We build handling equipment for packaging and joinery plants and sell it through dealers. They ask for a driverless low-lift pallet truck with a mast, to run between fixed stations in dry halls.

1. 120 trucks a year, at a works cost of about €18,000 each.
2. Carry 1,000 kg, centred on a wooden pallet 1,170 wide and 1,400 mm long (24 kg). It has three cross boards, stands on three lengthwise runners 427 mm apart in the clear, and has no boards across its underside. New pallets leave 130 mm of height for entry, worn ones 100.
3. Raise the pallet at least 60 mm clear of the floor, within 5 s.
4. Travel laden at 1 m/s or more on level concrete, over joints of up to 5 mm. Turn within a radius of 1.7 m.
5. Unladen, pass a door 950 mm wide and 2.3 m high. Length at most 2.1 m and mass at most 350 kg, for goods lifts.
6. Loaded pallets stand up to 1.7 m high. The truck must find its way by sight over them, all round. A standing person must reach the controls between 1.0 and 1.8 m.
7. Comply with ISO 3691-4, and detect a person in its path, standing or lying.
8. Run six hours on a charge at 48 V. Our dealers' docks have two sprung contacts, one above the other, 27 mm apart and centred 115 mm above the floor.
9. A dealer's fitter must be able to change the drive tyre, battery or pump on site with hand tools and a toe jack.
10. We are a sheet-metal and welding shop. Our milling machine takes nothing longer than 700 mm, and there is no money for moulds or press tools.

The designer's answer:

## What the pallet decides

Load and pallet weigh 1,024 kg, or 10.05 kN. With the pallet 15 mm off the fork heel, their centre lies 715 mm behind it. No boards cross the underside, so wheels can stay on the floor beneath the load.

| Choice | Alternative at the brief's limits | Why it loses |
|---|---|---|
| Rollers under the fork tips | Counterbalance: load 0.8 m behind the axle, truck's mass 0.2 m ahead | 1,024 × 0.8 / 0.2 = 4,100 kg; the limit is 350 |
| Lift head on a parallelogram | Vertical guide channels | Guides need true faces on a frame too large for the mill; pin bores can be reamed in place |
| One cylinder, with push rods to the tips | A cylinder in each fork and one at the heel | Three cylinders to keep level, and two more to pay for |
| One steered drive wheel | Two fixed wheels at different speeds | The load rollers, 1.28 m behind, cannot swivel and would scrub in every turn |

## Lifting heel and tips alike

The forks are 1,350 mm long and 170 wide, and their tops move from 85 to 205 mm. They enter a 100 mm opening and lift a pallet 75 mm clear.

A 40 mm ram pushes the fork head up. Two 207 mm arms and two equal upper links keep it upright. Levers of 46 mm on the arms' cross tube push a rod in each fork, which swings a 144 mm roller crank by its 32 mm horn. Since 46/207 equals 32/144, heel and tips rise together. A turnbuckle in each rod levels the forks.

Raised, the rollers take 78% of the load, 3.93 kN per fork if both share it evenly. Each rod pushes with 3.93 × 144/32 = 17.7 kN, before friction and the forks' own weight. Its weakest section is the M16 thread: 17,700 / 157 mm² = 113 MPa. As a 964 mm strut of 25 × 24 mm it would buckle at 64 kN; how far the threaded end lowers that is to be worked out.

The rod's reaction pulls on the fork 40 mm below its neutral axis. With a fork's whole share on the middle board, the moment is 3.93 kN × 185 mm + 17.7 kN × 40 mm = 1.44 kN m. On a 5 mm channel 60 deep (9,540 mm³, 1,350 mm²) that gives 150 + 13 = 163 MPa, under half the yield of S355.

## Steering under half a tonne

Braking aside, the drive wheel is loaded most as the pallet leaves the floor: 256 kg of load, as the heel has swung 8 mm toward the pallet by then, plus at most the truck's 300, less 82 on the casters, is 474 kg. The wheel gearbox is rated for 550. A 1,600 N stop, with the masses centred up to 1 m high, adds 1,600 × 1 / 1.28 = 1.25 kN, or 127 kg. With the forks raised that can make 223 + 300 − 82 + 127 = 568, so the truck's own share must be worked out, and a stronger gearbox chosen if it stays over; what a hard stop adds is to be tested.

| Axis | Needed | Given |
|---|---|---|
| Traction | 1,324 kg × 9.81 × 0.02 = 260 N | 2.39 N m × 20 × 0.9 / 0.075 m = 574 N, at 1.18 m/s |
| Steering | 4.65 kN × 0.7 × 25 mm = 81 N m, with all load at the tread's edge | 1.27 N m × 175 × 0.84 = 187 N m |
| Lift | 11.2 kN with about 120 kg of moving frame, before friction | 1,257 mm² × 13.5 MPa = 17.0 kN |

A crossed-roller bearing of 165 mm carries the steered unit. Its seat and the steering gearbox's set the gear mesh, so both are cut in one set-up in a 300 mm wide drive plate. That plate is bolted to the welded frame; the 774 mm deck would not fit the mill.

Two casters, 552 mm apart, steady the head. Rigid ones could lift the drive wheel at a joint. These are sprung: 400 N each, and 150 N more over a 5 mm step.

## A mast around the cylinder

The cylinder fills the middle of the head's rear, so the mast has two posts at the flanks, of 30 × 80 × 2.5 mm tube. The navigation lidar's window runs from 2,027 to 2,069 mm up. A beacon 52 mm tall would reach 5 mm into it, so this one is 40 mm tall and ends at 2,020. A 1.7 m load, raised, ends at 1,775. Screen, buttons and emergency stops lie between 1.35 and 1.65 m.

## Seeing people

A safety scanner looks through a slot in the housing, pitched 4° down. Its plane is below 200 mm from 0.44 m ahead of the bumper. Nearer than that it passes over a lying person, so the first 0.5 m after each stop are driven at 0.25 m/s behind a switching bumper. At the bumper's ends, which sweep back 69 mm, the plane is (440 + 69) × tan 4° = 36 mm too high: scanner and slot must come down by at least that much, and their room above the cheeks and before the steering gear has to be worked out.

If power fails, the 6 N m spring brake gives 6 × 20 / 0.075 = 1,600 N. It stops the laden truck in 922 J / 1,600 N + 0.15 s × 1.18 m/s = 0.75 m; the protective field is 1.3 m. Forks first there is no scanner, and speed is held to 0.3 m/s. Safety scanners must watch that way too, with and without a load; their number and places are to be worked out, and each adds to the works cost. The model below has none of these scanner changes yet, and isn't to be released before all of them are in.

## Making it without milling the frame

| Pieces | Material | Process, and what it asks |
|---|---|---|
| Housing, covers, panel | DC01, 1.5 and 2 mm | Laser, simple folds |
| Deck, cheeks, towers, lugs | S355, 8 to 12 mm | Laser; nearly all threads cut in loose plates; pivots reamed after welding, through 24 mm access holes |
| Drive plate | S355, 12 mm | Laser, milled, never welded |
| Forks, noses | S355, 5 mm | Laser, folded at 10 mm inside radius |
| Push rods | S355, 25 mm | Laser in side view |
| Mast | S235 tube | Sawn with mitres |
| Pins, lever shaft | 42CrMo4 | Turned or sawn, induction hardened, ground |
| Steering gears | C45 | Turned, hobbed, hardened |
| Bumper rails | 6063 profile | Sawn, drilled |
| Charging plate | Acetal | Milled |

The welded pivots have 3 mm of room each side, filled with picked shims, so no lug face needs machining. The cost aim decides this: scanner, lidar, drives and safety controller are bought, which leaves little for the frame.

Also bought are the cylinder, a 48 V power pack, a 36 Ah battery, casters, rollers and bronze bushes.

## Leads that must move

Slack loops cross the steering and lift joints. Tip-sensor leads run in tubes inside the forks, mast leads inside the posts. One hose feeds the cylinder, at 65 mm bend radius, with a burst valve at the port.

## Assembly and service

The frames are welded, reamed and coated. The drive plate and drive unit go in, then the casters and the wired mast. The fork frame, with its rods and rollers fitted, is pinned on. Pump, electrics and battery follow, then bumper and housing.

No lead ends on the housing, so it draws off forward after eight screws. The battery then lifts out, and the pump too once the terminals beside it are unclipped from their rail. For a tyre, a toe jack goes under the skirt's flank, which 8 mm plates tie to the deck.

## Check against the brief

| Target | Verdict |
|---|---|
| Volume, works cost | No moulds or press tools; not costed, which must be done before release. Laser-cut plates, shims and a single cylinder serve it |
| 1,000 kg | To be tested; 163 MPa in the fork |
| 100 mm entry | Met: 85, and 170 wide between runners 427 apart |
| 60 mm clear in 5 s | 75 mm by geometry; 120 mm at 30 mm/s takes 4 s, to be tested |
| 1 m/s; 5 mm joints | 1.18 m/s at rated motor speed; joints to be tested |
| 1.7 m radius | Met: √(1,502² + 215²) = 1,518 mm with the forks raised, under 1,580 at any height |
| Door, length | Met: 836 of 950 wide over the stop buttons, 2,081 of 2,300 high, 1,860 of 2,100 long |
| 350 kg | Estimated at 300; to be weighed |
| View, controls | View clear by geometry, as the lidar's window starts 2,027 − 2,020 = 7 mm over the beacon and 2,027 − 1,775 = 252 mm over the load; finding the way to be tested; controls met, at 1.35 to 1.65 m within 1.0 to 1.8 |
| ISO 3691-4 | To be assessed |
| Person in the path | Missed for one lying within 0.44 m, where low speed and the bumper step in, and forks first, where only the tip sensors can stop the truck for someone ahead, at 0.3 m/s |
| Six hours at 48 V | 48 × 36 / 6 = 288 W on average, but laden travel takes 260 N × 1.18 m/s / 0.9 = 341 W before motor losses and the controls. The buyer must be asked for its share of the day, and the battery sized to that; to be tested |
| Dock | Met: bars 27 mm apart, centred at 115 |
| Service on site | To be tried |
| 700 mm mill | Met: the longest milled piece is 620 |

Four more weak spots stay open. The scanner sees nothing beside the truck, so speed falls with steering angle and the flanks carry switching edges; the added scanners should cover the sides too. The slot between housing and lift head stays open, 28 mm wide: enough not to crush a finger, but too little for a hand that reaches in, so it needs a guard. Lowered, the cranks clear the floor by only 10 mm, from which the rollers' wear limit has to be set. The pallet's last cross board rests on just 73 mm of fork tip; if worn boards fail there under load, the forks must be longer.

design.py (build123d, millimetres) builds the pieces and their assembly, and ends with product, the parts list, where each made piece names the folder of its shop programs. Its other words: bodies: what moves as one, the first standing still; joins: how the copies of a body hold; joints: a tree, each at 0 in the pose drawn; loose: taken away before the rest moves; stops: copies that meet at the end of a range; loops: pins that close a linkage; couples: gears, screws, belts and cables; rolls: how it runs on the floor; springs: their two ends; cables: drawn only; order: each copy with the way it comes from, and how far; show: about six seconds of the product at work; along: threaded on before the wire is fixed; in_place: wound, tied or threaded where it sits; carries: the load of its use; yearly: how many are made in a year; spec: the ratings, loads, sizes and flows of such a product; drives: what moves each axis; tools: tool points with their payload; unit: two parts of one bought reducer or screw. Part 1 of 5:

FILE: design.py
"""Driverless low-lift pallet truck with a portal mast. The front face is y = 0, the forks point to +y and stand raised."""

import functools
import math

from build123d import *


# Housing
HALF_WIDTH, FACET, SWEEP, DEPTH = 395, 215, 70, 385  # the outer facets sweep back from x = FACET
HOUSING_LOW, ROOF_TOP, ROOF_FALL = 145, 605, 15
SKIN, SKIN_BEND = 1.5, 2
SLOT_HALF, SLOT_LOW, SLOT_HIGH, SLOT_DEPTH, SCANNER_WINDOW = 340, 210, 255, 52, 115
CAMERA_Z, CAMERA_HOLE, CAMERA_LENS = 292, 25, 18
CAMERA_Y, CAMERA_SIZE, CAMERA_SCREW_Z = 3, (30, 76, 6), (334, 346)  # it stands on the scanner's bracket and only looks through the housing
NOSE_SCREW_X, HOUSING_SCREW_Z = 188, 154
FLANK_SCREW_Y, POST_SCREW_Z = (110, 340), 560
VENT_Y, VENT_Z, VENT_LENGTH, VENT_WIDTH, VENT_PITCH, VENT_COUNT = 185, 420, 110, 5, 14, 8  # air inlets in the flanks
SOCKET_AT, SOCKET_FLAP = (100, 270), (40, 46, 8)  # on the right flank
SOCKET_HOLE, SOCKET_X, SOCKET_PLATE = 30, 385, (36, 5)  # the socket stands on the deck behind its flap
HOUSING_GAP, HOUSING_HOLE, PAD_D = 1.5, 7, 16  # room over the frame's flanks and facets, filled by a rubber pad at each screw
INSIDE = HALF_WIDTH - SKIN - HOUSING_GAP
REAR = 380  # rear face of deck and posts
FAN_AT, FAN_SIZE, FAN_T, FAN_HOLES = (-250, 490), 80, 20, 71.5

# Skirt, bumper and charging contacts
SKIRT_LOW, SKIRT_HIGH, SKIRT_T, SKIRT_FACET = 25, 165, 5, 210.5
BUMPER_Z, BUMPER_HIGH, BUMPER_OUT = 46, 38, 26
RAIL_HIGH, RAIL_OUT, RAIL_WALL, RAIL_MOUTH, RAIL_GAP, BUMPER_GAP = 26, 10, 2, 15, 0.6, 0.1
FRONT_RAIL_SCREWS, SIDE_RAIL_SCREWS = (-170, 0, 170), (-55, 55)
BUMPER_WALL, STRIP, FRONT_STRIP, SIDE_STRIP, BUMPER_LEAD_X, LEAD_HOLE_D, CAP_T = 3, (14, 9), 420, 170, 110, 8, 2
EDGE_Y, EDGE_SECTION, EDGE_LEAD_Y, EDGE_HOLE_D = (80, 375), (25, 10), 95, 12  # switching edges along the flanks
EDGE_CLIP_X, EDGE_CLIP_Z = 140, 45
CHARGE_Z, CHARGE_PLATE, CHARGE_CORNER, CHARGE_FLANGE, CHARGE_SCREWS = 115, (240, 58), 4, 6, (216, 28)
CHARGE_BOSS, CHARGE_DEEP = (132, 50), 16
BAR, BAR_PITCH, BAR_PROUD, BAR_CORNER = (115, 15, 12), 27, 2, 3
BAR_SCREWS, BAR_TAPPED, BAR_PLAY, BAR_SLEEVE_D, BAR_WASHER_T = 80, 9.5, 0.2, 10, 1.2
BAR_SLEEVE = CHARGE_DEEP + BAR_PROUD - BAR[2]

# Mast and panel
POST_W, POST_D, POST_WALL, POST_CORNER = 30, 80, 2.5, 4
POST_X, POST_Y = INSIDE - POST_W / 2, REAR - POST_D / 2
MAST_TOP = 1980
PANEL_LOW, PANEL_HIGH, PANEL_T = 1315, 1680, 2
PANEL_Y = REAR - POST_D - PANEL_T
SCREEN_Z, BEZEL, DISPLAY = 1538, (340, 220), (262, 166)
SCREEN_BODY, SCREEN_SCREWS, SCREEN_PLUGS = (316, 196, 46), (296, 120), 50
BUTTON_Z, BUTTON_PITCH, BUTTON_HOLE = 1362, 197, 22.3
STOP_Z, LAMP_Z, LAMP_SIZE, LAMP_SCREWS = 1592, 772, (20, 88, 10), 70
PALLET_CAMERA_AT, PALLET_CAMERA_W, PALLET_CAMERA_PLUG, PALLET_CAMERA_LEAD_X = (9, 362), 18, (23, 24), -37
PALLET_CAMERA_SCREWS = [(0, -7), (0, 11)]
KEY_EYE, KEY_EYE_D, KEY_RING_R, KEY_WIRE, TAG_SIZE = 30, 5, 11, 1.6, (9, 24)
LID_SCREW_Z, COVER_SCREW_Z = (1340, 1500, 1655), (300, 540)
POST_HOLE_D, POST_CABLE_Z, PANEL_CABLE_Z, BAR_HOLE_D, LAMP_HOLE_D = 36, 420, 1390, 20, 12
FOOT_X, FOOT_T, FOOT_SCREWS = 298, 12, [(x, POST_Y + y) for x in (313, 343) for y in (-25, 25)]
GUSSET, GUSSET_T = (60, 100), 6
BEAM_T, BEAM_LOW, BEAM_ARCH, BEAM_SCREW_Z, COVER_GAP = 6, 560, 590, 583, 130
RIVET_NUTS = {4: (6, 8.5), 5: (7, 9.5)}  # hole and length as set
LIDAR_PLATE, LIDAR_PLATE_T, LIDAR_SCREWS, LIDAR_SIZE, LIDAR_PLUGS = 120, 5, (60, 100), (106, 116), 48
BEACON_X, BEACON_SCREWS, BLUE_LAMP_SCREWS = 250, 66, 280
LAMP_AIM, LAMP_BRACKET_T, LAMP_RISE, LAMP_REACH = 75, 4, 22, 28  # the blue lamp shines so far below level, onto the floor before the bumper
SPEAKER_AT, SPEAKER_SCREWS, BRAKE_BUTTON_AT = (-262, 1500), 60, (262, 1500)

# Drive frame
DECK_Z, DECK_T, DECK_FRONT = 238, 12, 58
DECK_TOP, DECK_HALF = DECK_Z + DECK_T, INSIDE - SKIRT_T
SIDE_ROOM, SHIM_T = 3, 2.5  # room for the weldments' scatter each side of a pivot and under its circlip, and the pack of shims that is picked to fill it
SIDE_T, LUG_T, LINK_X, LINK_T, CYLINDER_EYE = 8, 10, 150, 15, 54
CLEVIS, CYLINDER_GAP = LINK_T + 2 * SIDE_ROOM, CYLINDER_EYE + 2 * SIDE_ROOM  # the gaps between two lugs
LUG_OFF, CYLINDER_LUG_X = (CLEVIS + LUG_T) / 2, (CYLINDER_GAP + LUG_T) / 2
FINGER = 25  # ISO 13854: what the lift leaves free wherever it closes on the drive frame
LINK_SLOT, ARM_NOTCH_Y, DECK_EDGE_SCREWS = LINK_T + 2 * FINGER, 335, (90, 222)
ACCESS_D = 24  # holes on the axes of the pins, for the reamer
BULKHEAD_Y, BULKHEAD_T, BULKHEAD_LOW = 317, 6, 150  # BULKHEAD_Y: its rear face
SCANNER_NOTCH = (44, 100)  # half width and rear edge, in the deck and the drive plate
DRIVE_PLATE_T, DRIVE_PLATE_Y, DRIVE_PLATE_HALF, DRIVE_WINDOW_ROOM = 12, (77, 306), (150, 116), 2  # its front and rear edges, and its half width at each
DRIVE_TOP, DRIVE_PLATE_SCREWS, DOWEL_AT, DOWEL_HOLE = DECK_TOP + DRIVE_PLATE_T, [(127, 93), (97, 225), (70, 282)], (97, 255), 8.2
CABLE_HOLE_D, LOOP_HOLE, FRONT_CABLE_HOLE = 32, (88, 335), (256, 84)
CHEEK_CABLE_HOLE = (45, 125)

# Steered drive
STEER_Y, WHEEL_D, WHEEL_W, WHEEL_TREAD = 200, 150, 50, 15
WHEEL_AT = (0, STEER_Y, WHEEL_D / 2)
LAYSHAFT_X, HELICAL_RATIO, BEVEL_RATIO, PLANETARY_RATIO = 58, 10 / 3, 6, 35
MODULE, GEAR_TEETH, PINION_TEETH, BACKLASH = 2, 100, 20, 0.1
GEAR_Z, GEAR_W, GEAR_LAND, GEAR_LAND_D, PINION_W = 208, 20, 2, 118, 22
SLEW_BORE, SLEW_RACE, SLEW_D, SLEW_H, SLEW_INNER_PCD, SLEW_OUTER_PCD, SLEW_RECESS, DRIVE_BORE = 80, 122, 165, 22, 97, 148, 2, 128
SLEW_Z, SLEW_SEAT = GEAR_Z + GEAR_W + GEAR_LAND, SLEW_D + 0.05
SEAT_D, SEAT_H, SEAT_SPIGOT, SEAT_SINK = 120, 16, 4, 7
MOTOR_Z = SLEW_Z + SLEW_H + SEAT_H
TRACTION_MOTOR = dict(size=80, length=120, spigot=70, pcd=90, screw=6, shaft=19, reach=35, key=6)  # 80 mm servo flange
STEERING_MOTOR = dict(size=60, length=82, spigot=50, pcd=70, screw=5, shaft=14, reach=30, key=5)  # 60 mm servo flange
BRAKE_D, BRAKE_H, ENCODER_D, ENCODER_H = 78, 52, 58, 24
PINION_ANGLE, PINION_BORE, KEY, KEYWAY = 60.5 * 360 / GEAR_TEETH, 14, 5, 2.3  # a gap of the ring gear faces the pinion; DIN 6885 key
PLANETARY_D, PLANETARY_H, PLANETARY_FLANGE, PLANETARY_SCREWS = 60, 38, 8, (28, 78)
PEG_R, PEG_D, PEG_HOLE, PEG_LENGTH, PEG_SUNK = 88, 8, 7.97, 24, 16
STOP_R, STOP_ANGLE, STOP_BLOCK = 85, 97, (10, 25, DECK_Z - GEAR_Z - GEAR_W - 1.5)
ZERO_SWITCH_AT = (0, STEER_Y + PEG_R + 2)

# Sprung casters
CASTER_X, CASTER_Y, CASTER_H, CASTER_D, CASTER_TRAIL, CASTER_SCREWS = 276, 165, 180, 100, 45, (80, 60)
CARRIER_T, CARRIER_BEND, CARRIER_SIZE = 8, 12, (104, 124)
CASTER_PIVOT, CASTER_PEG, CASTER_RANGE = (-40, 62), 24, [-4, 8]  # the arm trails from its pivot: the wheel drops 6 and rises 12
SPRING_AT, SPRING_D, SPRING_WIRE, SPRING_FITTED = (-12, 92), 31, 6, 58

# Fork frame
LIFT, FORK_TOP, HEEL = 120, 205, 485
FORK_X, FORK_W, FORK_H, FORK_T, FORK_BEND, FORK_LENGTH = 255, 170, 60, 5, 10, 1350  # they reach under the pallet's third cross board
NOSE_LENGTH, NOSE_W, NOSE_H, TONGUE_STRAIGHT, TIP_SENSOR_DOWN = 100, 80, 32, 30, 21
FORK_WINDOW = (104, 196)
HEAD_T, HEAD_TOP, HEAD_SIDE_X, HEAD_SIDE_T, HEAD_SIDE_R, SHELF_T, SHELF_Z = 15, 575, 290, 15, 16, 8, 256
HEAD_FRONT = REAR + 30  # leaves room for a finger between the head and the covers
HEAD_Y = HEEL - HEAD_T
PIVOT_PLATE_T, CONDUIT_D, CONDUIT_WALL, CONDUIT_LENGTH, CONDUIT_OFF = 10, 10, 1, FORK_LENGTH - 140, 75
CONDUIT_Z = FORK_TOP - FORK_T - FORK_BEND  # it lies against the fork's side, under the bend
ENTRY_AT, ENTRY_D, ENTRY_W, ENTRY_LUG_T = (HEEL + FORK_LENGTH - 78, 155), 40, 36, 8
PALLET_SENSOR_Z, HUB_AT, HUB_SCREWS = 165, (80, 163), 56

# Lift linkage as (y, z). LEVER / ARM equals HORN / CRANK, so heel and tips rise alike.
ARM, LEVER, CRANK, HORN = 207, 46, 144, 32
SHAFT_AT, LINK_TOP_AT, CRANK_AT = (432, 212), (432, 520), (HEEL + 900, 150)
CYLINDER_FOOT_AT, CYLINDER_TOP_AT = (345, 200), (345, 540)
SHAFT_D, TUBE_D, TUBE_BORE = 25, 50, 28
KEEPER_T, KEEPER_SIZE, KEEPER_SCREWS, KEEPER_IN, SHAFT_END = 4, (48, 22), 28, 4, 10  # a plate in a slot across the shaft's end
PIN_D, SMALL_PIN_D, ENTRY_PIN_D, PIN_HEAD, PIN_END, AXLE_ROOM = 20, 16, 12, 3, 2, 0.8
RUNNING_PLAY, AXLE_PLAY, BUSH_FIT, BEARING_FIT = 0.04, 0.02, 0.04, 0.012  # pins are f7, axles g6, bushes s6 outside; ball bearings sit in N7
LOCK_OFF, LOCK_D, LOCK_LENGTH, LOCK_NOTCH, NOTCH_OFF = 5.5, 4, 10, 5, 5  # a spring pin in the lug, so far from the bore, stands in a notch of the pin's head
CIRCLIPS = {12: (11.5, 1), 16: (15.2, 1), 20: (19, 1.2)}  # DIN 471: groove diameter, thickness
SHIMS = {12: 18, 16: 22, 20: 28, 25: 35}  # DIN 988: outside diameter
BUSH_D, SMALL_BUSH_D, SHAFT_BUSH_D, BUSH_LENGTH, ROCKER_BUSH_LENGTH, SHAFT_BUSH_LENGTH, BUSH_FLANGE = 24, 20, 32, 20, 12, 30, (38, 4)  # ISO 4379
TUBE_HALF, ROD_CLEVIS = HEAD_SIDE_X - SIDE_ROOM - BUSH_FLANGE[1], BUSH_LENGTH + 2 * SIDE_ROOM
ROD_W, ROD_H, ROD_START, ROD_THREAD, ROD_TAPPED, ROD_HEAD_D = 25, 24, 180, 16, 40, 32
EYE_D, EYE_W, ADJUSTER_LENGTH, ADJUSTER_THREAD = 36, 17, 105, 45
TURNBUCKLE_START, TURNBUCKLE_LENGTH, STUD_START, STUD_LENGTH, LOCK_NUT_H = 78, 75, 126, 85, 8  # DIN 1479; a sixth of a turn moves the fork's tip 3 mm
ROLLER_D, ROLLER_W, ROLLER_TREAD, ROLLER_PITCH, HUB_BORE = 80, 70, 8, 100, 41
BEARING = (20, 47, 14)  # 6204
SPACER_D, SPACER_BORE, SPACER_RING, ROCKER_T, CRANK_HALF, CRANK_WEB = 26, 20.5, 2, 8, 51, (36, 25)
ROCKER_R, ROCKER_STOP_LENGTH, ROCKER_TILT = 18, 22, 15  # the rocker may tilt so far beyond what the lift asks of it
ROCKER_HALF = ROLLER_W / 2 + SPACER_RING + ROCKER_T
LEAD_IN = 0.5

# Electrics
PLATE_T, PLATE_Y, PLATE_END, PLATE_LOW, PLATE_HIGH = 4, 72, 215, 262, 575
PLATE_X, PLATE_BACK = LINK_X + LUG_OFF + LUG_T / 2 + PLATE_T, PLATE_Y + PLATE_T
PLATE_SCREWS = [(205, 280), (205, 420)]
FRONT_WINDOW, FRONT_WINDOW_Z, SIDE_WINDOW, SIDE_WINDOW_Y, SIDE_WINDOW_Z = (316, 46), 399, (98, 36), 137, 448
TOP_TRIM_Y, TOP_TRIM_LENGTH = 82, 50
CLIP_OFF, CLIP_T, CLIP_HIGH = 13, 1.5, 8  # from a P-clip's screw to its cable; under the screw's head; from the wall to the cable
PLUG_SIZE, PLUG_PITCH, PLUG_ROWS, EAR = (11, 30, 12), 13, (CLIP_HIGH, 26), 11  # the plugs of the boxed units, and how far their bases stand out
STEERING_DRIVE_AT, TRACTION_DRIVE_AT, DRIVE_SIZE = (-116, 512), (96, 518), (92, 126, 40)
COMPUTER_AT, COMPUTER_SIZE, CONVERTER_AT, CONVERTER_SIZE = (-16, 517), (100, 116, 46), (106, 317), (106, 116, 40)
RESISTOR_AT, RESISTOR_SIZE, RESISTOR_SCREWS = (-106, 300), (40, 115, 20), 100
MOTOR_CLIP_X, LOOP_CLIP_AT, BATTERY_CLIP_X, BATTERY_LEAD_Z = -6, (LOOP_HOLE[0] - CLIP_OFF, 180), (-100, 0), (446, 460)
LOOM_CLIP_X, LOOM_Z = 150, 593  # the leads that cross to the left run along the mast's beam
BOARD_AT, BOARD_SIZE, BOARD_SCREWS, BOARD_T, STANDOFF = (101, 518), (128, 110), (118, 100), 1.6, 12
BOARD_PLUGS = dict(can=55, lamps=72, switches=94, panel=113, power=130.5, supply=147)  # x of the Molex Micro-Fit 3.0 sockets on the board's lower edge
PEG_SPREAD, PEG_IN = dict(lamps=4.7, switches=10.7, power=7.7), 5.2  # the wider sockets have two pegs
TIE_RAIL_Z, TIE_RAIL_SIZE = 437, (12, 130, 10.5)
CONTACTOR_AT, FUSE_BLOCK_AT, CONTACTOR_SCREWS, FUSE_PITCH = [(108, 388), (168, 388), (108, 305)], (168, 305), 64, 12
DIN_Z, DIN_Y, DIN_LENGTH, DIN_SCREWS, MODULE_H = 525, 160, 160, (114, 200), 99
RELAY_Y, SWITCH_Y, WIRELESS_Y, PRECHARGE_Y, TERMINALS_Y = 103, 142, 173, 198, 224
BATTERY_AT, BATTERY_SIZE, TIE_OFF, TIE_PITCH, TRAY_T, CLAMP_T = (-280, 188), (196, 200, 296), 25, 212, 2, 6
BATTERY_TOP = DECK_TOP + TRAY_T + BATTERY_SIZE[2]
BATTERY_PLUG_AT, BATTERY_PLUG, MAIN_FUSE_Y = (-320, 262), (44, 46, 20), 145
PACK_AT, PACK_SCREWS, PACK_BLOCK, PACK_PORT = (236, 300), (70, 132), 104, (45, 136)
CYLINDER_PORT, PORT_THREAD, PORT_PITCH, ELBOW, HOSE_END = (40, 70), 13.157, 1.337, 28, 40  # G1/4
SCANNER_Y, SCANNER_Z, SCANNER_SIZE, SCANNER_H, SCANNER_HEAD = 56, 258, 80, 55, (33, 40)
SCANNER_PITCH = 4  # the scan leaves the slot 232 above the floor and dips: it is under 200 from 0.44 m before the bumper, and 140 at 1.3 m
SCANNER_SCREWS, SCANNER_SCREW_UP, BRACKET_T, BRACKET_SCREWS, TONGUE_Z = 40, 30, 3, [(-20, 114), (20, 114)], 319
SENSOR_D, SENSOR_LENGTH = 12, 40  # M12 x 1 barrel

# Pallet
PALLET_AT, PALLET_SIZE, PALLET_BOARD, PALLET_BLOCK = (-25, HEEL + 15), (1170, 1400), (105, 15), 115  # it stands off the heel, which swings 9 toward it
PALLET_FREE = FORK_TOP - PALLET_BLOCK - PALLET_BOARD[1]  # how far it hangs above the floor

SIDES = (-1, 1)
ON, UNDER = (Align.CENTER, Align.CENTER, Align.MIN), (Align.CENTER, Align.CENTER, Align.MAX)
CLEARANCE = {3: 3.4, 4: 4.5, 5: 5.5, 6: 6.6, 8: 9, 10: 11}


def polar(r, degrees, centre=(0, 0)):
    return centre[0] + r * math.cos(math.radians(degrees)), centre[1] + r * math.sin(math.radians(degrees))


def bolt_circle(d, count, start, centre=(0, 0)):
    return [polar(d / 2, start + 360 * k / count, centre) for k in range(count)]


def corners(size, centre=(0, 0)):
    return [(centre[0] + a * size[0] / 2, centre[1] + b * size[1] / 2) for a in SIDES for b in SIDES]


def ears(size):
    """The four fixing holes of a boxed unit."""
    return corners((size[0] - 14, size[1] - 10))


def lock_hole(plate, at=(0, 0), d=PIN_D):
    """The hole for the spring pin beside a pin's bore."""
    return LOCK_D, polar(d / 2 + LOCK_OFF, LOCK_ANGLE[plate], at)


def mirrored(half):
    """The right half of an outline, followed by the left."""
    return [*half, *((-x, *rest) for x, *rest in reversed(half))]


def beside(points, by):
    """The polyline that runs `by` to the left of the given one."""
    ways = [(Vector(*b) - Vector(*a)).normalized() for a, b in zip(points, points[1:])]
    lefts = [Vector(-w.Y, w.X) for w in (ways[0], *ways, ways[-1])]
    return [tuple(Vector(*p) + (a + b) * (by / (1 + a.dot(b))))[:2] for p, a, b in zip(points, lefts, lefts[1:])]


# Places that follow from the sizes
ARM_ANGLE = math.degrees(math.asin(LIFT / 2 / ARM))
CRANK_ANGLE = math.degrees(math.asin((CRANK_AT[1] - ROLLER_D / 2) / CRANK))
CRANK_SWING = CRANK_ANGLE - math.degrees(math.asin((CRANK_AT[1] - LIFT - ROLLER_D / 2) / CRANK))
ARM_PIVOT_AT, LINK_PIVOT_AT = polar(-ARM, ARM_ANGLE, SHAFT_AT), polar(-ARM, ARM_ANGLE, LINK_TOP_AT)
LEVER_PIN_AT, HORN_PIN_AT = polar(LEVER, ARM_ANGLE - 90, SHAFT_AT), polar(HORN, 90 - CRANK_ANGLE, CRANK_AT)
ROCKER_AT = polar(CRANK, -CRANK_ANGLE, CRANK_AT)
ROCKER_STOP_AT = polar((ROCKER_R + PEG_D / 2) / math.cos(math.radians(CRANK_SWING / 2 + ROCKER_TILT)), 90 + CRANK_ANGLE - CRANK_SWING / 2, (CRANK, 0))
ROD_LENGTH = math.dist(LEVER_PIN_AT, HORN_PIN_AT)
ROD_ANGLE = math.degrees(math.asin((HORN_PIN_AT[1] - LEVER_PIN_AT[1]) / ROD_LENGTH))
LIFT_SWITCH_AT = [(LINK_PIVOT_AT[0] + 64, LINK_PIVOT_AT[1] + 38 * s) for s in SIDES]  # the link's edge reaches each just before the cylinder's end
PINION_AT = polar(MODULE * (GEAR_TEETH + PINION_TEETH) / 2, PINION_ANGLE, (0, STEER_Y))
PLANETARY_HOLES = [polar(v, PINION_ANGLE + 90, polar(u, PINION_ANGLE, PINION_AT)) for u, v in corners(PLANETARY_SCREWS)]
TIE_AT = [(BATTERY_AT[0] + TIE_OFF, BATTERY_AT[1] + s * TIE_PITCH / 2) for s in SIDES]
PLAN = [(-HALF_WIDTH, DEPTH), (-HALF_WIDTH, SWEEP), (-FACET, 0), (FACET, 0), (HALF_WIDTH, SWEEP), (HALF_WIDTH, DEPTH)]
ROOF_LINE = [(HALF_WIDTH + 3, ROOF_TOP - ROOF_FALL), (FACET, ROOF_TOP), (-FACET, ROOF_TOP), (-HALF_WIDTH - 3, ROOF_TOP - ROOF_FALL)]
FACET_ANGLE = math.degrees(math.atan2(SWEEP, HALF_WIDTH - FACET))
SKIRT_PLAN = mirrored([(-INSIDE, REAR), (-INSIDE, SKIN + (INSIDE - SKIRT_FACET) * math.tan(math.radians(FACET_ANGLE))), (-SKIRT_FACET, SKIN)])
FRONT_RAIL, SIDE_RAIL = 2 * SKIRT_PLAN[3][0], math.dist(SKIRT_PLAN[3], SKIRT_PLAN[4])
GAPS = dict(  # between the two plates that hold each pin, and their thickness
    link=(CLEVIS, LUG_T), lever=(ROD_CLEVIS, LUG_T), cylinder=(CYLINDER_GAP, LUG_T), crank=(FORK_W - 2 * (FORK_T + PIVOT_PLATE_T), PIVOT_PLATE_T), horn=(2 * CRANK_HALF, LUG_T),
    rocker=(2 * CRANK_HALF, LUG_T), axle=(2 * (ROCKER_HALF - ROCKER_T), ROCKER_T), entry=(ENTRY_W + 2 * SIDE_ROOM, ENTRY_LUG_T))
PINS = {  # diameter, grip and room under the circlip; all slide in by hand, and are kept from turning so that the bush does
    kind: (dict(rocker=SMALL_PIN_D, entry=ENTRY_PIN_D).get(kind, PIN_D), gap + 2 * t, AXLE_ROOM if kind == "axle" else SIDE_ROOM) for kind, (gap, t) in GAPS.items()}
LOCK_ANGLE = dict(cheek=60, tower=-90, link_lug=0, lever=45, pivot=-30, horn=0, rocker=180, cylinder_lug=90, rib=0, entry=90)  # where each plate has its spring pin
SHAFT_HALF = HEAD_SIDE_X + HEAD_SIDE_T
KEEPER_AT = (SHAFT_AT[0] + 6, SHAFT_AT[1] + SHAFT_D / 2 - KEEPER_IN + KEEPER_SIZE[1] / 2)
KEEPER_HOLES = [(s * KEEPER_SCREWS / 2, 2) for s in SIDES]
LOAD_CENTRE = PALLET_AT[1] + PALLET_SIZE[1] / 2

X, Y, Z = Vector(1, 0, 0), Vector(0, 1, 0), Vector(0, 0, 1)


def facing(point, way):
    """A place whose z axis points along `way`."""
    return Plane(origin=point, z_dir=way).location


def upright(x, at=(0, 0), angle=0):
    """The place of a plate that is drawn in side view: its x is the truck's y, its y the truck's z."""
    return Pos(x, *at) * Plane.YZ.location * Rot(0, 0, angle)


def fronting(at, y):
    """A place at (x, z) whose z axis points to the front."""
    return Pos(at[0], y, at[1]) * Plane.XZ.location


def side_rail_place(side):
    """The middle of an outer facet of the skirt: x toward the corner, z outward."""
    middle = (Vector(*SKIRT_PLAN[3]) + Vector(*SKIRT_PLAN[4])) / 2
    return Pos(side * middle.X, middle.Y, BUMPER_Z) * Rot(0, 0, side * FACET_ANGLE) * Plane.XZ.location * Rot(0, 0, 90 - 90 * side)


FRONT_RAIL_PLACE = fronting((0, BUMPER_Z), SKIN)
RAIL_SCREWS = [*(FRONT_RAIL_PLACE * Pos(x, 0) for x in FRONT_RAIL_SCREWS), *(side_rail_place(s) * Pos(x, 0) for s in SIDES for x in SIDE_RAIL_SCREWS)]
EDGE_LEADS = [facing((s * INSIDE, EDGE_LEAD_Y, BUMPER_Z), X * s) for s in SIDES]
EDGE_CLIPS = [fronting((s * EDGE_CLIP_X, EDGE_CLIP_Z), SKIN + SKIRT_T) * Rot(180, 0, -90) for s in SIDES]
HOUSING_SCREWS = [*(fronting((s * NOSE_SCREW_X, HOUSING_SCREW_Z), 0) for s in SIDES), *(facing((s * HALF_WIDTH, y, HOUSING_SCREW_Z), X * s) for s in SIDES for y in FLANK_SCREW_Y)]
FLANK_POST_SCREWS = [facing((s * HALF_WIDTH, POST_Y, POST_SCREW_Z), X * s) for s in SIDES]
FLAP, SOCKET = upright(HALF_WIDTH, SOCKET_AT), upright(SOCKET_X, SOCKET_AT)
SCANNER = Pos(0, SCANNER_Y, SCANNER_Z) * Rot(SCANNER_PITCH, 0, 0)
SCANNER_BACK = [SCANNER * fronting((s * SCANNER_SCREWS / 2, SCANNER_SCREW_UP), SCANNER_SIZE / 2) * Rot(180, 0, 0) for s in SIDES]
CAMERA_BACK = [facing((0, CAMERA_Y + CAMERA_SIZE[2], z), Y) for z in CAMERA_SCREW_Z]
LAMP_SEAT = Pos(0, 0, LAMP_RISE) * Rot(LAMP_AIM, 0, 0) * fronting((0, LAMP_REACH), -LAMP_BRACKET_T)  # on the lamp's bracket, z along the beam
COVER_SCREWS = [(s * x, z) for z in (DECK_Z + DECK_T / 2, BEAM_SCREW_Z) for s in SIDES for x in DECK_EDGE_SCREWS]
FLIP = Rot(180, 0, 0)
STEERING_DRIVE, COMPUTER = fronting(STEERING_DRIVE_AT, PLATE_Y), fronting(COMPUTER_AT, PLATE_Y)  # plugs downward, with nothing under them
TRACTION_DRIVE = fronting(TRACTION_DRIVE_AT, PLATE_BACK) * FLIP * Rot(0, 0, -90)  # behind the plate, plugs toward its motor
CONVERTER = fronting(CONVERTER_AT, PLATE_Y) * Rot(0, 0, 90)  # plugs toward the fuses
UNIT_SCREWS = [place * Pos(*at) for place, size in ((STEERING_DRIVE, DRIVE_SIZE), (COMPUTER, COMPUTER_SIZE), (CONVERTER, CONVERTER_SIZE), (TRACTION_DRIVE, DRIVE_SIZE)) for at in ears(size)]
STRIP_SCREWS = [fronting((x + s * pitch / 2, z), PLATE_Y) for (x, z), pitch in ((RESISTOR_AT, RESISTOR_SCREWS), ((BOARD_AT[0], TIE_RAIL_Z), BOARD_SCREWS[0])) for s in SIDES]
POWER_SCREWS = [(y, z + s * CONTACTOR_SCREWS / 2) for y, z in (*CONTACTOR_AT, FUSE_BLOCK_AT) for s in SIDES]
PLATE_CLIPS = [  # the screws of the clips on the traction motor's lead, the encoder's and the battery's; each lead runs on the side of its clip's x
    fronting((x, z + s * CLIP_OFF), PLATE_BACK) * FLIP * Rot(0, 0, 90 * s) for x, z, s in (
        (MOTOR_CLIP_X, TRACTION_DRIVE_AT[1] + 2 * PLUG_PITCH, 1), (MOTOR_CLIP_X, TRACTION_DRIVE_AT[1], -1), *((x, z, s) for x in BATTERY_CLIP_X for z, s in zip(BATTERY_LEAD_Z, SIDES)))]


# Sketches


def outline(*points):
    """A polygon; a third number rounds that corner."""
    with BuildSketch() as sketch:
        Polygon(*(p[:2] for p in points), align=None)
        for p in points:
            if len(p) > 2:
                fillet(sketch.vertices().sort_by_distance(p[:2])[0], p[2])
    return sketch.sketch


def belt(*circles):
    """The outline of a band drawn anticlockwise round circles (x, y, r)."""
    leaves = []
    for (x0, y0, r0), (x1, y1, r1) in zip(circles, (*circles[1:], circles[0])):
        leaves.append(math.degrees(math.atan2(y1 - y0, x1 - x0) - math.acos((r0 - r1) / math.hypot(x1 - x0, y1 - y0))))
    with BuildSketch() as sketch:
        with BuildLine():
            for k, (x, y, r) in enumerate(circles):
                meets, following = leaves[k - 1], circles[(k + 1) % len(circles)]
                if r:
                    CenterArc((x, y), r, meets, (leaves[k] - meets) % 360)
                Line(polar(r, leaves[k], (x, y)), polar(following[2], leaves[k], following[:2]))
        make_face()
    return sketch.sketch


def bent(points, t, r):
    """The section of a sheet that lies to the left of a polyline, with inside bend radius r."""
    near, far = [points[0]], []
    other = beside(points, t)
    for a, b, c, behind in zip(points, points[1:], points[2:], other[1:]):
        turns_left = (b[0] - a[0]) * (c[1] - b[1]) > (b[1] - a[1]) * (c[0] - b[0])
        near.append((*b, r + t * turns_left))
        far.append((*behind, r + t * (not turns_left)))
    return outline(*near, points[-1], other[-1], *reversed(far), other[0])


def half_section(*points):
    """The (radius, z) outline of a round piece."""
    return Plane.XZ * outline(*points)


def chamfered(r0, r1, z0, z1, c=LEAD_IN):
    """The half section of a ring with broken edges."""
    return half_section((r0 + c, z0), (r1 - c, z0), (r1, z0 + c), (r1, z1 - c), (r1 - c, z1), (r0 + c, z1), (r0, z1 - c), (r0, z0 + c))


def involute_gear(teeth):
    """A 20 degree spur gear with one tooth on +x."""
    pitch = MODULE * teeth / 2
    base, root, tip = pitch * math.cos(math.radians(20)), pitch - 1.25 * MODULE, pitch + MODULE
    involute = lambda r: math.tan(math.acos(base / r)) - math.acos(base / r)
    half = lambda r: math.degrees((math.pi * MODULE / 2 - BACKLASH) / 2 / pitch + involute(pitch) - involute(max(r, base)))
    start, step = max(root, base), 360 / teeth
    with BuildLine() as tooth:
        for side in SIDES:
            ThreePointArc(*(polar(r, side * half(r)) for r in (start, pitch, tip)))
            if start > root:
                Line(polar(root, side * half(root)), polar(start, side * half(start)))
        Line(polar(tip, -half(tip)), polar(tip, half(tip)))
        Line(polar(root, half(root)), polar(root, step - half(root)))
    return Face(Wire([edge.rotate(Axis.Z, k * step) for k in range(teeth) for edge in tooth.edges()]))


def under_roof(gap=0):
    """All that lies under the roof, in front view."""
    return outline(*beside(ROOF_LINE, SKIN + gap), (-HALF_WIDTH - 3, 0), (HALF_WIDTH + 3, 0))


def rail_section():
    """C-rail of the bumper: x across, y outward."""
    half, inner = RAIL_HIGH / 2, RAIL_HIGH / 2 - RAIL_WALL
    lip = RAIL_OUT - RAIL_WALL
    return outline(*mirrored([(inner, RAIL_WALL), (inner, lip), (RAIL_MOUTH / 2, lip), (RAIL_MOUTH / 2, RAIL_OUT), (half, RAIL_OUT), (half, 0)]))


def bumper_section():
    """Hollow profile for a contact strip, with a barbed foot: x across, y outward."""
    half, neck, lip = BUMPER_HIGH / 2, RAIL_MOUTH / 2 - 0.2, RAIL_OUT - RAIL_WALL
    with BuildSketch() as sketch:
        add(outline(*mirrored([(neck - 1, 5), (neck + 1, lip), (neck, lip), (neck, RAIL_OUT), (RAIL_HIGH / 2 + 0.3, RAIL_OUT), (RAIL_HIGH / 2 + 0.3, 1), (half - 3, 1), (half, 9, 10), (half, BUMPER_OUT, 14)])))
        add(outline(*mirrored([(half - 3.5, RAIL_OUT + BUMPER_WALL, 1), (half - 3.5, BUMPER_OUT - BUMPER_WALL, 9)])), mode=Mode.SUBTRACT)
    return sketch.sketch


# Housing


def make_housing_shell():
    with BuildPart() as shell:
        extrude(Plane.XY.offset(HOUSING_LOW) * bent(PLAN, SKIN, SKIN_BEND), ROOF_TOP, dir=Z)
        extrude(Plane.XZ.offset(1) * under_roof(), DEPTH + 2, dir=Y, mode=Mode.INTERSECT)
        with BuildSketch(Plane.XY.offset(SLOT_LOW)):  # scanner slot, its ends square to the outer facets
            end = (SLOT_HALF, (SLOT_HALF - FACET) * math.tan(math.radians(FACET_ANGLE)))
            add(outline(*mirrored([polar(60, FACET_ANGLE - 90, end), polar(5, FACET_ANGLE + 90, end)])))
        extrude(amount=SLOT_HIGH - SLOT_LOW, mode=Mode.SUBTRACT)
        with BuildSketch(Plane.XY.offset(SLOT_LOW)):  # the chin is welded in between the creases
            crease = polar(0.7, FACET_ANGLE, (FACET, 0))
            add(outline(*mirrored([polar(5, FACET_ANGLE - 90, crease), polar(5, FACET_ANGLE + 90, crease)])))
        extrude(amount=-SLOT_LOW, mode=Mode.SUBTRACT)
        for d, place in ((CAMERA_HOLE, fronting((0, CAMERA_Z), 0)), (SOCKET_HOLE, FLAP)):
            with Locations(place):
                Hole(d / 2, 5)
        with Locations(*HOUSING_SCREWS[2:], *FLANK_POST_SCREWS):
            Hole(HOUSING_HOLE / 2, 5)
        with BuildSketch(Plane.YZ):
            with Locations((VENT_Y, VENT_Z)), GridLocations(0, VENT_PITCH, 1, VENT_COUNT):
                SlotOverall(VENT_LENGTH, VENT_WIDTH)
        extrude(amount=HALF_WIDTH, both=True, mode=Mode.SUBTRACT)
    return shell.part


def make_chin():
    with BuildPart() as chin:
        with Locations((0, 0, HOUSING_LOW)):
            Box(2 * FACET, SKIN, SLOT_LOW - HOUSING_LOW, align=(Align.CENTER, Align.MIN, Align.MIN))
        with Locations(*HOUSING_SCREWS[:2]):
            Hole(HOUSING_HOLE / 2, 5)
    return chin.part


def make_roof():
    notch_x, notch_y = POST_X - POST_W / 2 - 1.5, POST_Y - POST_D / 2 - 1.5
    with BuildPart() as roof:
        extrude(Plane.XZ * bent(ROOF_LINE, SKIN, SKIN_BEND), DEPTH, dir=Y)
        extrude(outline(*mirrored([(FACET, 0), (HALF_WIDTH, SWEEP), (HALF_WIDTH, notch_y), (notch_x, notch_y, 3), (notch_x, DEPTH)])), ROOF_TOP + 1, dir=Z, mode=Mode.INTERSECT)
    return roof.part


def make_slot_liner():
    back = SLOT_DEPTH + SKIN
    with BuildPart() as liner:
        section = bent([(0, SLOT_LOW - SKIN), (back, SLOT_LOW - SKIN), (back, SLOT_HIGH + SKIN), (0, SLOT_HIGH + SKIN)], SKIN, SKIN)
        extrude(Plane.YZ * section, SLOT_HALF, both=True)
        plan = beside(PLAN, SKIN)
        extrude(outline(*plan[:2], (*plan[2], 8), (*plan[3], 8), *plan[4:]), ROOF_TOP, dir=Z, mode=Mode.INTERSECT)
        with Locations((0, SCANNER_Y - SCANNER_SIZE / 2 - 5, SLOT_LOW + 4)):  # window for the scanner
            Box(SCANNER_WINDOW, 100, 60, align=(Align.CENTER, Align.MIN, Align.MIN), mode=Mode.SUBTRACT)
    return liner.part


def rear_cover(side):
    """Lifts off over its link, with the fork frame in place."""
    with BuildSketch() as cover:
        add(outline(*[(side * x, z) for x, z in ((COVER_GAP / 2, DECK_Z), (INSIDE - 1, DECK_Z), (INSIDE - 1, ROOF_TOP), (COVER_GAP / 2, ROOF_TOP))][::side]))
        add(under_roof(1), mode=Mode.INTERSECT)
        with Locations((side * LINK_X, BEAM_LOW)):
            RectangleRounded(LINK_SLOT, BEAM_LOW, 6, align=(Align.CENTER, Align.MAX), mode=Mode.SUBTRACT)
        with Locations(*COVER_SCREWS, *((side * POST_X, z) for z in COVER_SCREW_Z)):
            Circle(CLEARANCE[5] / 2, mode=Mode.SUBTRACT)
    return cover.sketch


def make_left_cover():
    with BuildPart() as cover:
        with BuildSketch():
            add(rear_cover(-1))
            with Locations(*corners((FAN_HOLES, FAN_HOLES), FAN_AT)):
                Circle(CLEARANCE[4] / 2, mode=Mode.SUBTRACT)
            for k in range(-4, 5):  # fan grille
                with Locations((FAN_AT[0], FAN_AT[1] + 8 * k)):
                    SlotOverall(round(2 * math.sqrt(37**2 - (8 * k) ** 2)), VENT_WIDTH, mode=Mode.SUBTRACT)
        extrude(amount=SKIN)
    return cover.part


def make_right_cover():
    with BuildPart() as cover:
        extrude(rear_cover(1), SKIN, dir=Z)
    return cover.part


# Bumper and charging contacts


MITRE, FLUSH = FACET_ANGLE / 2, -FACET_ANGLE  # an end meets its neighbour, or lies in the housing's flank


def mitred_length(section, length, ends, holes=()):
    """A profile along x, z outward. holes: (x, diameter) of those through its back."""
    grow = [40 * math.tan(math.radians(angle)) for angle in ends]
    with BuildPart() as profile:
        extrude(Plane.YZ * section, length, both=True)
        extrude(Plane.XZ * outline((-length / 2, 0), (length / 2, 0), (length / 2 + grow[1], 40), (-length / 2 - grow[0], 40)), BUMPER_HIGH, both=True, mode=Mode.INTERSECT)
        for x, d in holes:
            with Locations((x, 0)):
                Hole(d / 2, RAIL_OUT + BUMPER_WALL + 1)
    return profile.part


def make_front_rail():
    return mitred_length(rail_section(), FRONT_RAIL - RAIL_GAP, (MITRE, MITRE), [(BUMPER_LEAD_X, LEAD_HOLE_D + 2), *((x, CLEARANCE[4]) for x in FRONT_RAIL_SCREWS)])


def make_side_rail():
    return mitred_length(rail_section(), SIDE_RAIL - RAIL_GAP, (MITRE, FLUSH), [(x, CLEARANCE[4]) for x in SIDE_RAIL_SCREWS])


def make_front_bumper():
    return mitred_length(bumper_section(), FRONT_RAIL - BUMPER_GAP, (MITRE, MITRE), [(BUMPER_LEAD_X, 5)])


def make_side_bumper():
    return mitred_length(bumper_section(), SIDE_RAIL - BUMPER_GAP, (MITRE, FLUSH))


def make_bumper_cap():
    half, slant = BUMPER_HIGH / 2, 1 / math.cos(math.radians(FACET_ANGLE))
    with BuildPart() as cap:
        extrude(outline(*mirrored([(half - 3, slant), (half, 9 * slant, 10), (half, BUMPER_OUT * slant, 14)])), CAP_T, dir=Z)
    return cap.part


def make_charging_plate():
    with BuildPart() as plate:
        with BuildSketch():
            RectangleRounded(*CHARGE_PLATE, CHARGE_CORNER)
        extrude(amount=CHARGE_FLANGE)
        with BuildSketch():
            RectangleRounded(*CHARGE_BOSS, CHARGE_CORNER)
        extrude(amount=CHARGE_FLANGE - CHARGE_DEEP)
        with BuildSketch(Plane.XY.offset(CHARGE_FLANGE)):
            with GridLocations(0, BAR_PITCH, 1, 2):
                RectangleRounded(BAR[0] + BAR_PLAY, BAR[1] + BAR_PLAY, BAR_CORNER + BAR_PLAY / 2)
        extrude(amount=BAR_PROUD - BAR[2], mode=Mode.SUBTRACT)
        with Locations(*corners(CHARGE_SCREWS)):
            Hole(CLEARANCE[4] / 2)
        with Locations(*corners((BAR_SCREWS, BAR_PITCH))):
            Hole(BAR_SLEEVE_D / 2 + 0.25)
    return plate.part


def make_charging_bar():
    with BuildPart() as bar:
        with BuildSketch():
            RectangleRounded(*BAR[:2], BAR_CORNER)
        extrude(amount=BAR[2])
        with GridLocations(BAR_SCREWS, 0, 2, 1):
            Hole(5 / 2, BAR_TAPPED)
    return bar.part


# Drive frame


def make_skirt():
    with BuildPart() as skirt:
        extrude(Plane.XY.offset(SKIRT_LOW) * bent(SKIRT_PLAN, SKIRT_T, SKIRT_T), SKIRT_HIGH - SKIRT_LOW, dir=Z)
        with BuildSketch(fronting((0, CHARGE_Z), 0)):
            RectangleRounded(CHARGE_BOSS[0] + 1, CHARGE_BOSS[1] + 1, CHARGE_CORNER)
        extrude(amount=10, both=True, mode=Mode.SUBTRACT)
        with Locations(*RAIL_SCREWS, *(fronting(at, 0) for at in corners(CHARGE_SCREWS, (0, CHARGE_Z)))):
            Hole(4 / 2, 10)
        with Locations(*HOUSING_SCREWS):
            Hole(5 / 2, 10)
        with Locations(FRONT_RAIL_PLACE * Pos(BUMPER_LEAD_X, 0)):  # lead of the contact strips
            Hole(LEAD_HOLE_D / 2, 10)
        for d, places in ((EDGE_HOLE_D, EDGE_LEADS), (3, EDGE_CLIPS)):  # leads of the flank edges and their clips
            with Locations(*places):
                Hole(d / 2, 10)
        with BuildSketch(Plane.YZ):  # the reamer's way to the cheeks
            with Locations((ARM_PIVOT_AT[0], SKIRT_HIGH)):
                SlotCenterToCenter(2 * (SKIRT_HIGH - ARM_PIVOT_AT[1]), ACCESS_D, rotation=90)
        extrude(amount=HALF_WIDTH, both=True, mode=Mode.SUBTRACT)
    return skirt.part


def make_deck():
    """One plate from flank to flank, notched for the scanner, the cylinder and the lift arms; the steered drive hangs through its window."""
    inner, outer = LINK_X - LINK_SLOT / 2, LINK_X + LINK_SLOT / 2
    with BuildPart() as deck:
        with BuildSketch():
            add(outline(*mirrored([
                (*SCANNER_NOTCH, 6), (SCANNER_NOTCH[0], DECK_FRONT, 4), (335, DECK_FRONT, 10), (DECK_HALF, 80), (DECK_HALF, REAR), (outer, REAR), (outer, ARM_NOTCH_Y, 8), (inner, ARM_NOTCH_Y, 8), (inner, REAR),
                (CYLINDER_GAP / 2, REAR), (CYLINDER_GAP / 2, BULKHEAD_Y, 8)])))
            with Locations((0, STEER_Y)):
                Circle(SLEW_D / 2 + DRIVE_WINDOW_ROOM, mode=Mode.SUBTRACT)
            for at, d in ((PINION_AT, PLANETARY_D), (ZERO_SWITCH_AT, SENSOR_D)):
                add(belt(*((*end, d / 2 + DRIVE_WINDOW_ROOM) for end in ((0, STEER_Y), at))), mode=Mode.SUBTRACT)
        extrude(amount=DECK_T)
        for d, places in (
            (CABLE_HOLE_D, [LOOP_HOLE, FRONT_CABLE_HOLE]), (10, [*mirrored(FOOT_SCREWS + DRIVE_PLATE_SCREWS), *TIE_AT]), (PEG_HOLE, mirrored([DOWEL_AT])), (6, corners(PACK_SCREWS, PACK_AT)),
        ):
            with Locations(*places):
                Hole(d / 2)
        with Locations(*(facing((s * x, REAR, DECK_T / 2), Y) for s in SIDES for x in DECK_EDGE_SCREWS)):
            Hole(5 / 2, 12)
    return deck.part


def make_drive_plate():
    """Bolted onto the welded frame. It carries both seats that set the steering gears' mesh: the slewing ring's underneath, and the gearbox's."""
    centre, (front, rear), (wide, narrow) = (0, STEER_Y), DRIVE_PLATE_Y, DRIVE_PLATE_HALF
    with BuildPart() as plate:
        with BuildSketch():
            add(outline(*mirrored([(*SCANNER_NOTCH, 6), (SCANNER_NOTCH[0], front, 4), (wide, front, 10), (wide, 160, 20), (narrow, 190, 20), (narrow, rear, 20)])))
        extrude(amount=DRIVE_PLATE_T)
        with Locations(centre):
            Hole(DRIVE_BORE / 2)
            Hole(SLEW_SEAT / 2, SLEW_RECESS)
        chamfer(plate.edges().filter_by(GeomType.CIRCLE).group_by(Axis.Z)[0].sort_by(SortBy.RADIUS)[-1], LEAD_IN)
        with Locations((*PINION_AT, DRIVE_PLATE_T)):
            CounterSinkHole(PLANETARY_D / 2, PLANETARY_D / 2 + LEAD_IN, counter_sink_angle=90)
        for d, places in (
            (SENSOR_D, [ZERO_SWITCH_AT]), (CLEARANCE[10], mirrored(DRIVE_PLATE_SCREWS)), (DOWEL_HOLE, mirrored([DOWEL_AT])), (CLEARANCE[6], bolt_circle(SLEW_OUTER_PCD, 8, 22.5, centre)),
            (6, PLANETARY_HOLES), (5, BRACKET_SCREWS),
        ):
            with Locations(*places):
                Hole(d / 2)
    return plate.part


def make_side_plate():
    """Backs the skirt's flank, under which a toe jack lifts the truck for a change of tyre."""
    with BuildPart() as plate:
        with BuildSketch():
            add(outline((90, 100, 10), (REAR - 10, 100, 10), (REAR - 10, DECK_Z), (90, DECK_Z)))
            with Locations(*((y, HOUSING_SCREW_Z) for y in FLANK_SCREW_Y)):  # room for the housing screws' tips
                Circle(6, mode=Mode.SUBTRACT)
            with Locations(ARM_PIVOT_AT, CYLINDER_FOOT_AT):
                Circle(ACCESS_D / 2, mode=Mode.SUBTRACT)
            with Locations((225, 195)):
                SlotOverall(160, 36, mode=Mode.SUBTRACT)
        extrude(amount=SIDE_T / 2, both=True)
    return plate.part


def pinned_plate(shape, t, reamed=(), plain=()):
    """A plate about its middle plane. reamed: (diameter, place) of bores with a lead-in; plain: of other holes."""
    with BuildPart() as plate:
        extrude(shape, t / 2, both=True)
        for d, at in reamed:
            with Locations((*at, t / 2)):
                CounterSinkHole(d / 2, d / 2 + LEAD_IN, counter_sink_angle=90)
        for d, at in plain:
            with Locations(at):
                Hole(d / 2)
    return plate.part

def make_outer_cheek():
    y, z = ARM_PIVOT_AT
    front = SKIN + SKIRT_T
    shape = outline((front, 70), (70, 70, 20), (130, z - 30, 40), (y + 32, z - 30, 24), (y + 70, DECK_Z), (DECK_FRONT + 8, DECK_Z), (DECK_FRONT + 8, 200, 10), (front, SKIRT_HIGH - 5))
    return pinned_plate(shape, LUG_T, [(PIN_D, ARM_PIVOT_AT)], [(CABLE_HOLE_D, CHEEK_CABLE_HOLE), lock_hole("cheek", ARM_PIVOT_AT)])


def make_inner_cheek():
    rear = BULKHEAD_Y + 5
    return pinned_plate(belt((*ARM_PIVOT_AT, 26), (rear, BULKHEAD_LOW - 5, 0), (rear, DECK_Z, 0), (ARM_PIVOT_AT[0] - 40, DECK_Z, 0)), LUG_T, [(PIN_D, ARM_PIVOT_AT)], [lock_hole("cheek", ARM_PIVOT_AT)])


def make_bulkhead():
    """Carries the cylinder's thrust to the cheeks, and shuts the gears off from behind."""
    half = LINK_X - LUG_OFF - LUG_T / 2
    return pinned_plate(outline(*mirrored([(half, BULKHEAD_LOW), (half, DECK_Z)])), BULKHEAD_T, plain=[(3, LOOP_CLIP_AT)])


def make_steering_stop():
    with BuildPart() as block:
        Box(*STOP_BLOCK, align=UNDER)
    return block.part


def make_tower():
    y, z = LINK_PIVOT_AT
    shape = outline((y - 40, DECK_TOP), (y + 82, DECK_TOP), (y + 82, z + 58, 14), (y + 40, z + 58, 20), (y - 40, z + 22, 30))
    return pinned_plate(shape, LUG_T, [(PIN_D, LINK_PIVOT_AT)], [*((SENSOR_D, at) for at in LIFT_SWITCH_AT), *((6, at) for at in PLATE_SCREWS), (60, (y + 25, 340)), lock_hole("tower", LINK_PIVOT_AT)])


def make_cylinder_lug():
    y = CYLINDER_FOOT_AT[0]
    return pinned_plate(belt((*CYLINDER_FOOT_AT, 22), (y + 28, DECK_Z, 0), (BULKHEAD_Y, DECK_Z, 0), (BULKHEAD_Y, BULKHEAD_LOW + 10, 0)), LUG_T, [(PIN_D, CYLINDER_FOOT_AT)], [lock_hole("cylinder_lug", CYLINDER_FOOT_AT)])


def make_caster_carrier():
    """A channel whose legs are welded under the deck; the caster is screwed to its face at z = 0."""
    half, high = CARRIER_SIZE[1] / 2, DECK_Z - CASTER_H
    with BuildPart() as carrier:
        extrude(Plane.YZ * bent([(-half, high), (-half, 0), (half, 0), (half, high)], CARRIER_T, CARRIER_BEND), CARRIER_SIZE[0] / 2, both=True)
        with Locations(*corners(CASTER_SCREWS)):
            Hole(8 / 2)
    return carrier.part


# Steered drive


def make_ring_gear():
    with BuildPart() as gear:
        extrude(involute_gear(GEAR_TEETH), GEAR_W, dir=Z)
        Cylinder(GEAR_LAND_D / 2, GEAR_W + GEAR_LAND, align=ON)
        with Locations(facing((0, 0, 0), -Z)):
            CounterSinkHole(SLEW_BORE / 2, SLEW_BORE / 2 + LEAD_IN, counter_sink_angle=90)
        with Locations(*bolt_circle(SLEW_INNER_PCD, 8, 22.5)):
            Hole(CLEARANCE[6] / 2)
        with Locations((0, PEG_R)):
            Hole(PEG_HOLE / 2)
    return gear.part


def make_pinion():
    with BuildPart() as pinion:
        extrude(involute_gear(PINION_TEETH), PINION_W, dir=Z)
        with Locations((0, 0, PINION_W)):
            CounterSinkHole(PINION_BORE / 2, PINION_BORE / 2 + LEAD_IN, counter_sink_angle=90)
        Box(PINION_BORE / 2 + KEYWAY, KEY, PINION_W, align=(Align.MIN, Align.CENTER, Align.MIN), mode=Mode.SUBTRACT)
    return pinion.part


def make_motor_seat():
    bore, spigot, r, c = TRACTION_MOTOR["spigot"] / 2, (SLEW_BORE - RUNNING_PLAY) / 2, SEAT_D / 2, LEAD_IN
    with BuildPart() as seat:
        revolve(half_section((bore, -SEAT_SPIGOT), (spigot - c, -SEAT_SPIGOT), (spigot, c - SEAT_SPIGOT), (spigot, 0), (r, 0), (r, SEAT_H - c), (r - c, SEAT_H), (bore + c, SEAT_H), (bore, SEAT_H - c)), Axis.Z)
        with Locations(*((*at, SEAT_H) for at in bolt_circle(SLEW_INNER_PCD, 8, 22.5))):
            CounterBoreHole(CLEARANCE[6] / 2, 11 / 2, SEAT_SINK)
        with Locations(*bolt_circle(TRACTION_MOTOR["pcd"], 4, 45)):
            Hole(6 / 2)
    return seat.part


# Fork frame


def make_fork():
    """From the heel along +y, top at z = 0."""
    half, flat, channel = FORK_W / 2, FORK_W / 2 - FORK_T - FORK_BEND, FORK_LENGTH - NOSE_LENGTH
    with BuildPart() as fork:
        extrude(Plane.XZ * bent([(half, -FORK_H), (half, 0), (-half, 0), (-half, -FORK_H)], FORK_T, FORK_BEND), channel, dir=Y)
        with BuildSketch(Plane.XY.offset(-FORK_T)):  # tongue over the nose
            add(outline(*mirrored([(flat - 1, channel), (flat - 1, channel + TONGUE_STRAIGHT), (NOSE_W / 2 - 1, FORK_LENGTH - 2, 9)])))
        extrude(amount=FORK_T)
        with BuildSketch():  # the rollers rise into this window
            with Locations((0, CRANK_AT[0] + CRANK - HEEL)):
                RectangleRounded(*FORK_WINDOW, 12)
        extrude(amount=-FORK_T, mode=Mode.SUBTRACT)
        with BuildSketch(Plane.YZ):
            with Locations((CRANK_AT[0] - HEEL, CRANK_AT[1] - FORK_TOP - 10)):  # room for the crank pin's head and circlip
                SlotCenterToCenter(20, 34, rotation=90)
            Polygon((channel - 150, -FORK_H), (channel, -FORK_H), (channel, -FORK_T - NOSE_H), align=None)
        extrude(amount=half, both=True, mode=Mode.SUBTRACT)
    return fork.part


def make_fork_nose():
    """From the end of the channel; its square ends leave a vee for the weld."""
    with BuildPart() as nose:
        extrude(bent(mirrored([(FORK_W / 2, 2.2), (NOSE_W / 2, NOSE_LENGTH)]), FORK_T, FORK_BEND), NOSE_H, dir=-Z)
        with Locations(facing((0, NOSE_LENGTH, FORK_T - TIP_SENSOR_DOWN), Y)):
            Hole(SENSOR_D / 2, 10)
    return nose.part


def make_pivot_plate():
    top = CONDUIT_Z - CONDUIT_D / 2 - 2 - CRANK_AT[1]
    return pinned_plate(outline((-70, top), (-70, 5, 10), (-16, -20, 20), (16, -20, 20), (60, 5, 10), (60, top)), PIVOT_PLATE_T, [(PIN_D, (0, 0))], [lock_hole("pivot")])


def make_entry_lug():
    top = FORK_TOP - FORK_T - ENTRY_AT[1]
    return pinned_plate(belt((0, 0, 13), (18, top, 0), (-18, top, 0)), ENTRY_LUG_T, [(ENTRY_PIN_D, (0, 0))], [lock_hole("entry", d=ENTRY_PIN_D)])


def make_entry_roller():
    with BuildPart() as roller:
        Cylinder(ENTRY_D / 2, ENTRY_W)
        Hole(ENTRY_PIN_D / 2 + 0.1)
    return roller.part


def make_conduit():
    with BuildPart() as conduit:
        Cylinder(CONDUIT_D / 2, CONDUIT_LENGTH, align=ON)
        Hole(CONDUIT_D / 2 - CONDUIT_WALL)
    return conduit.part
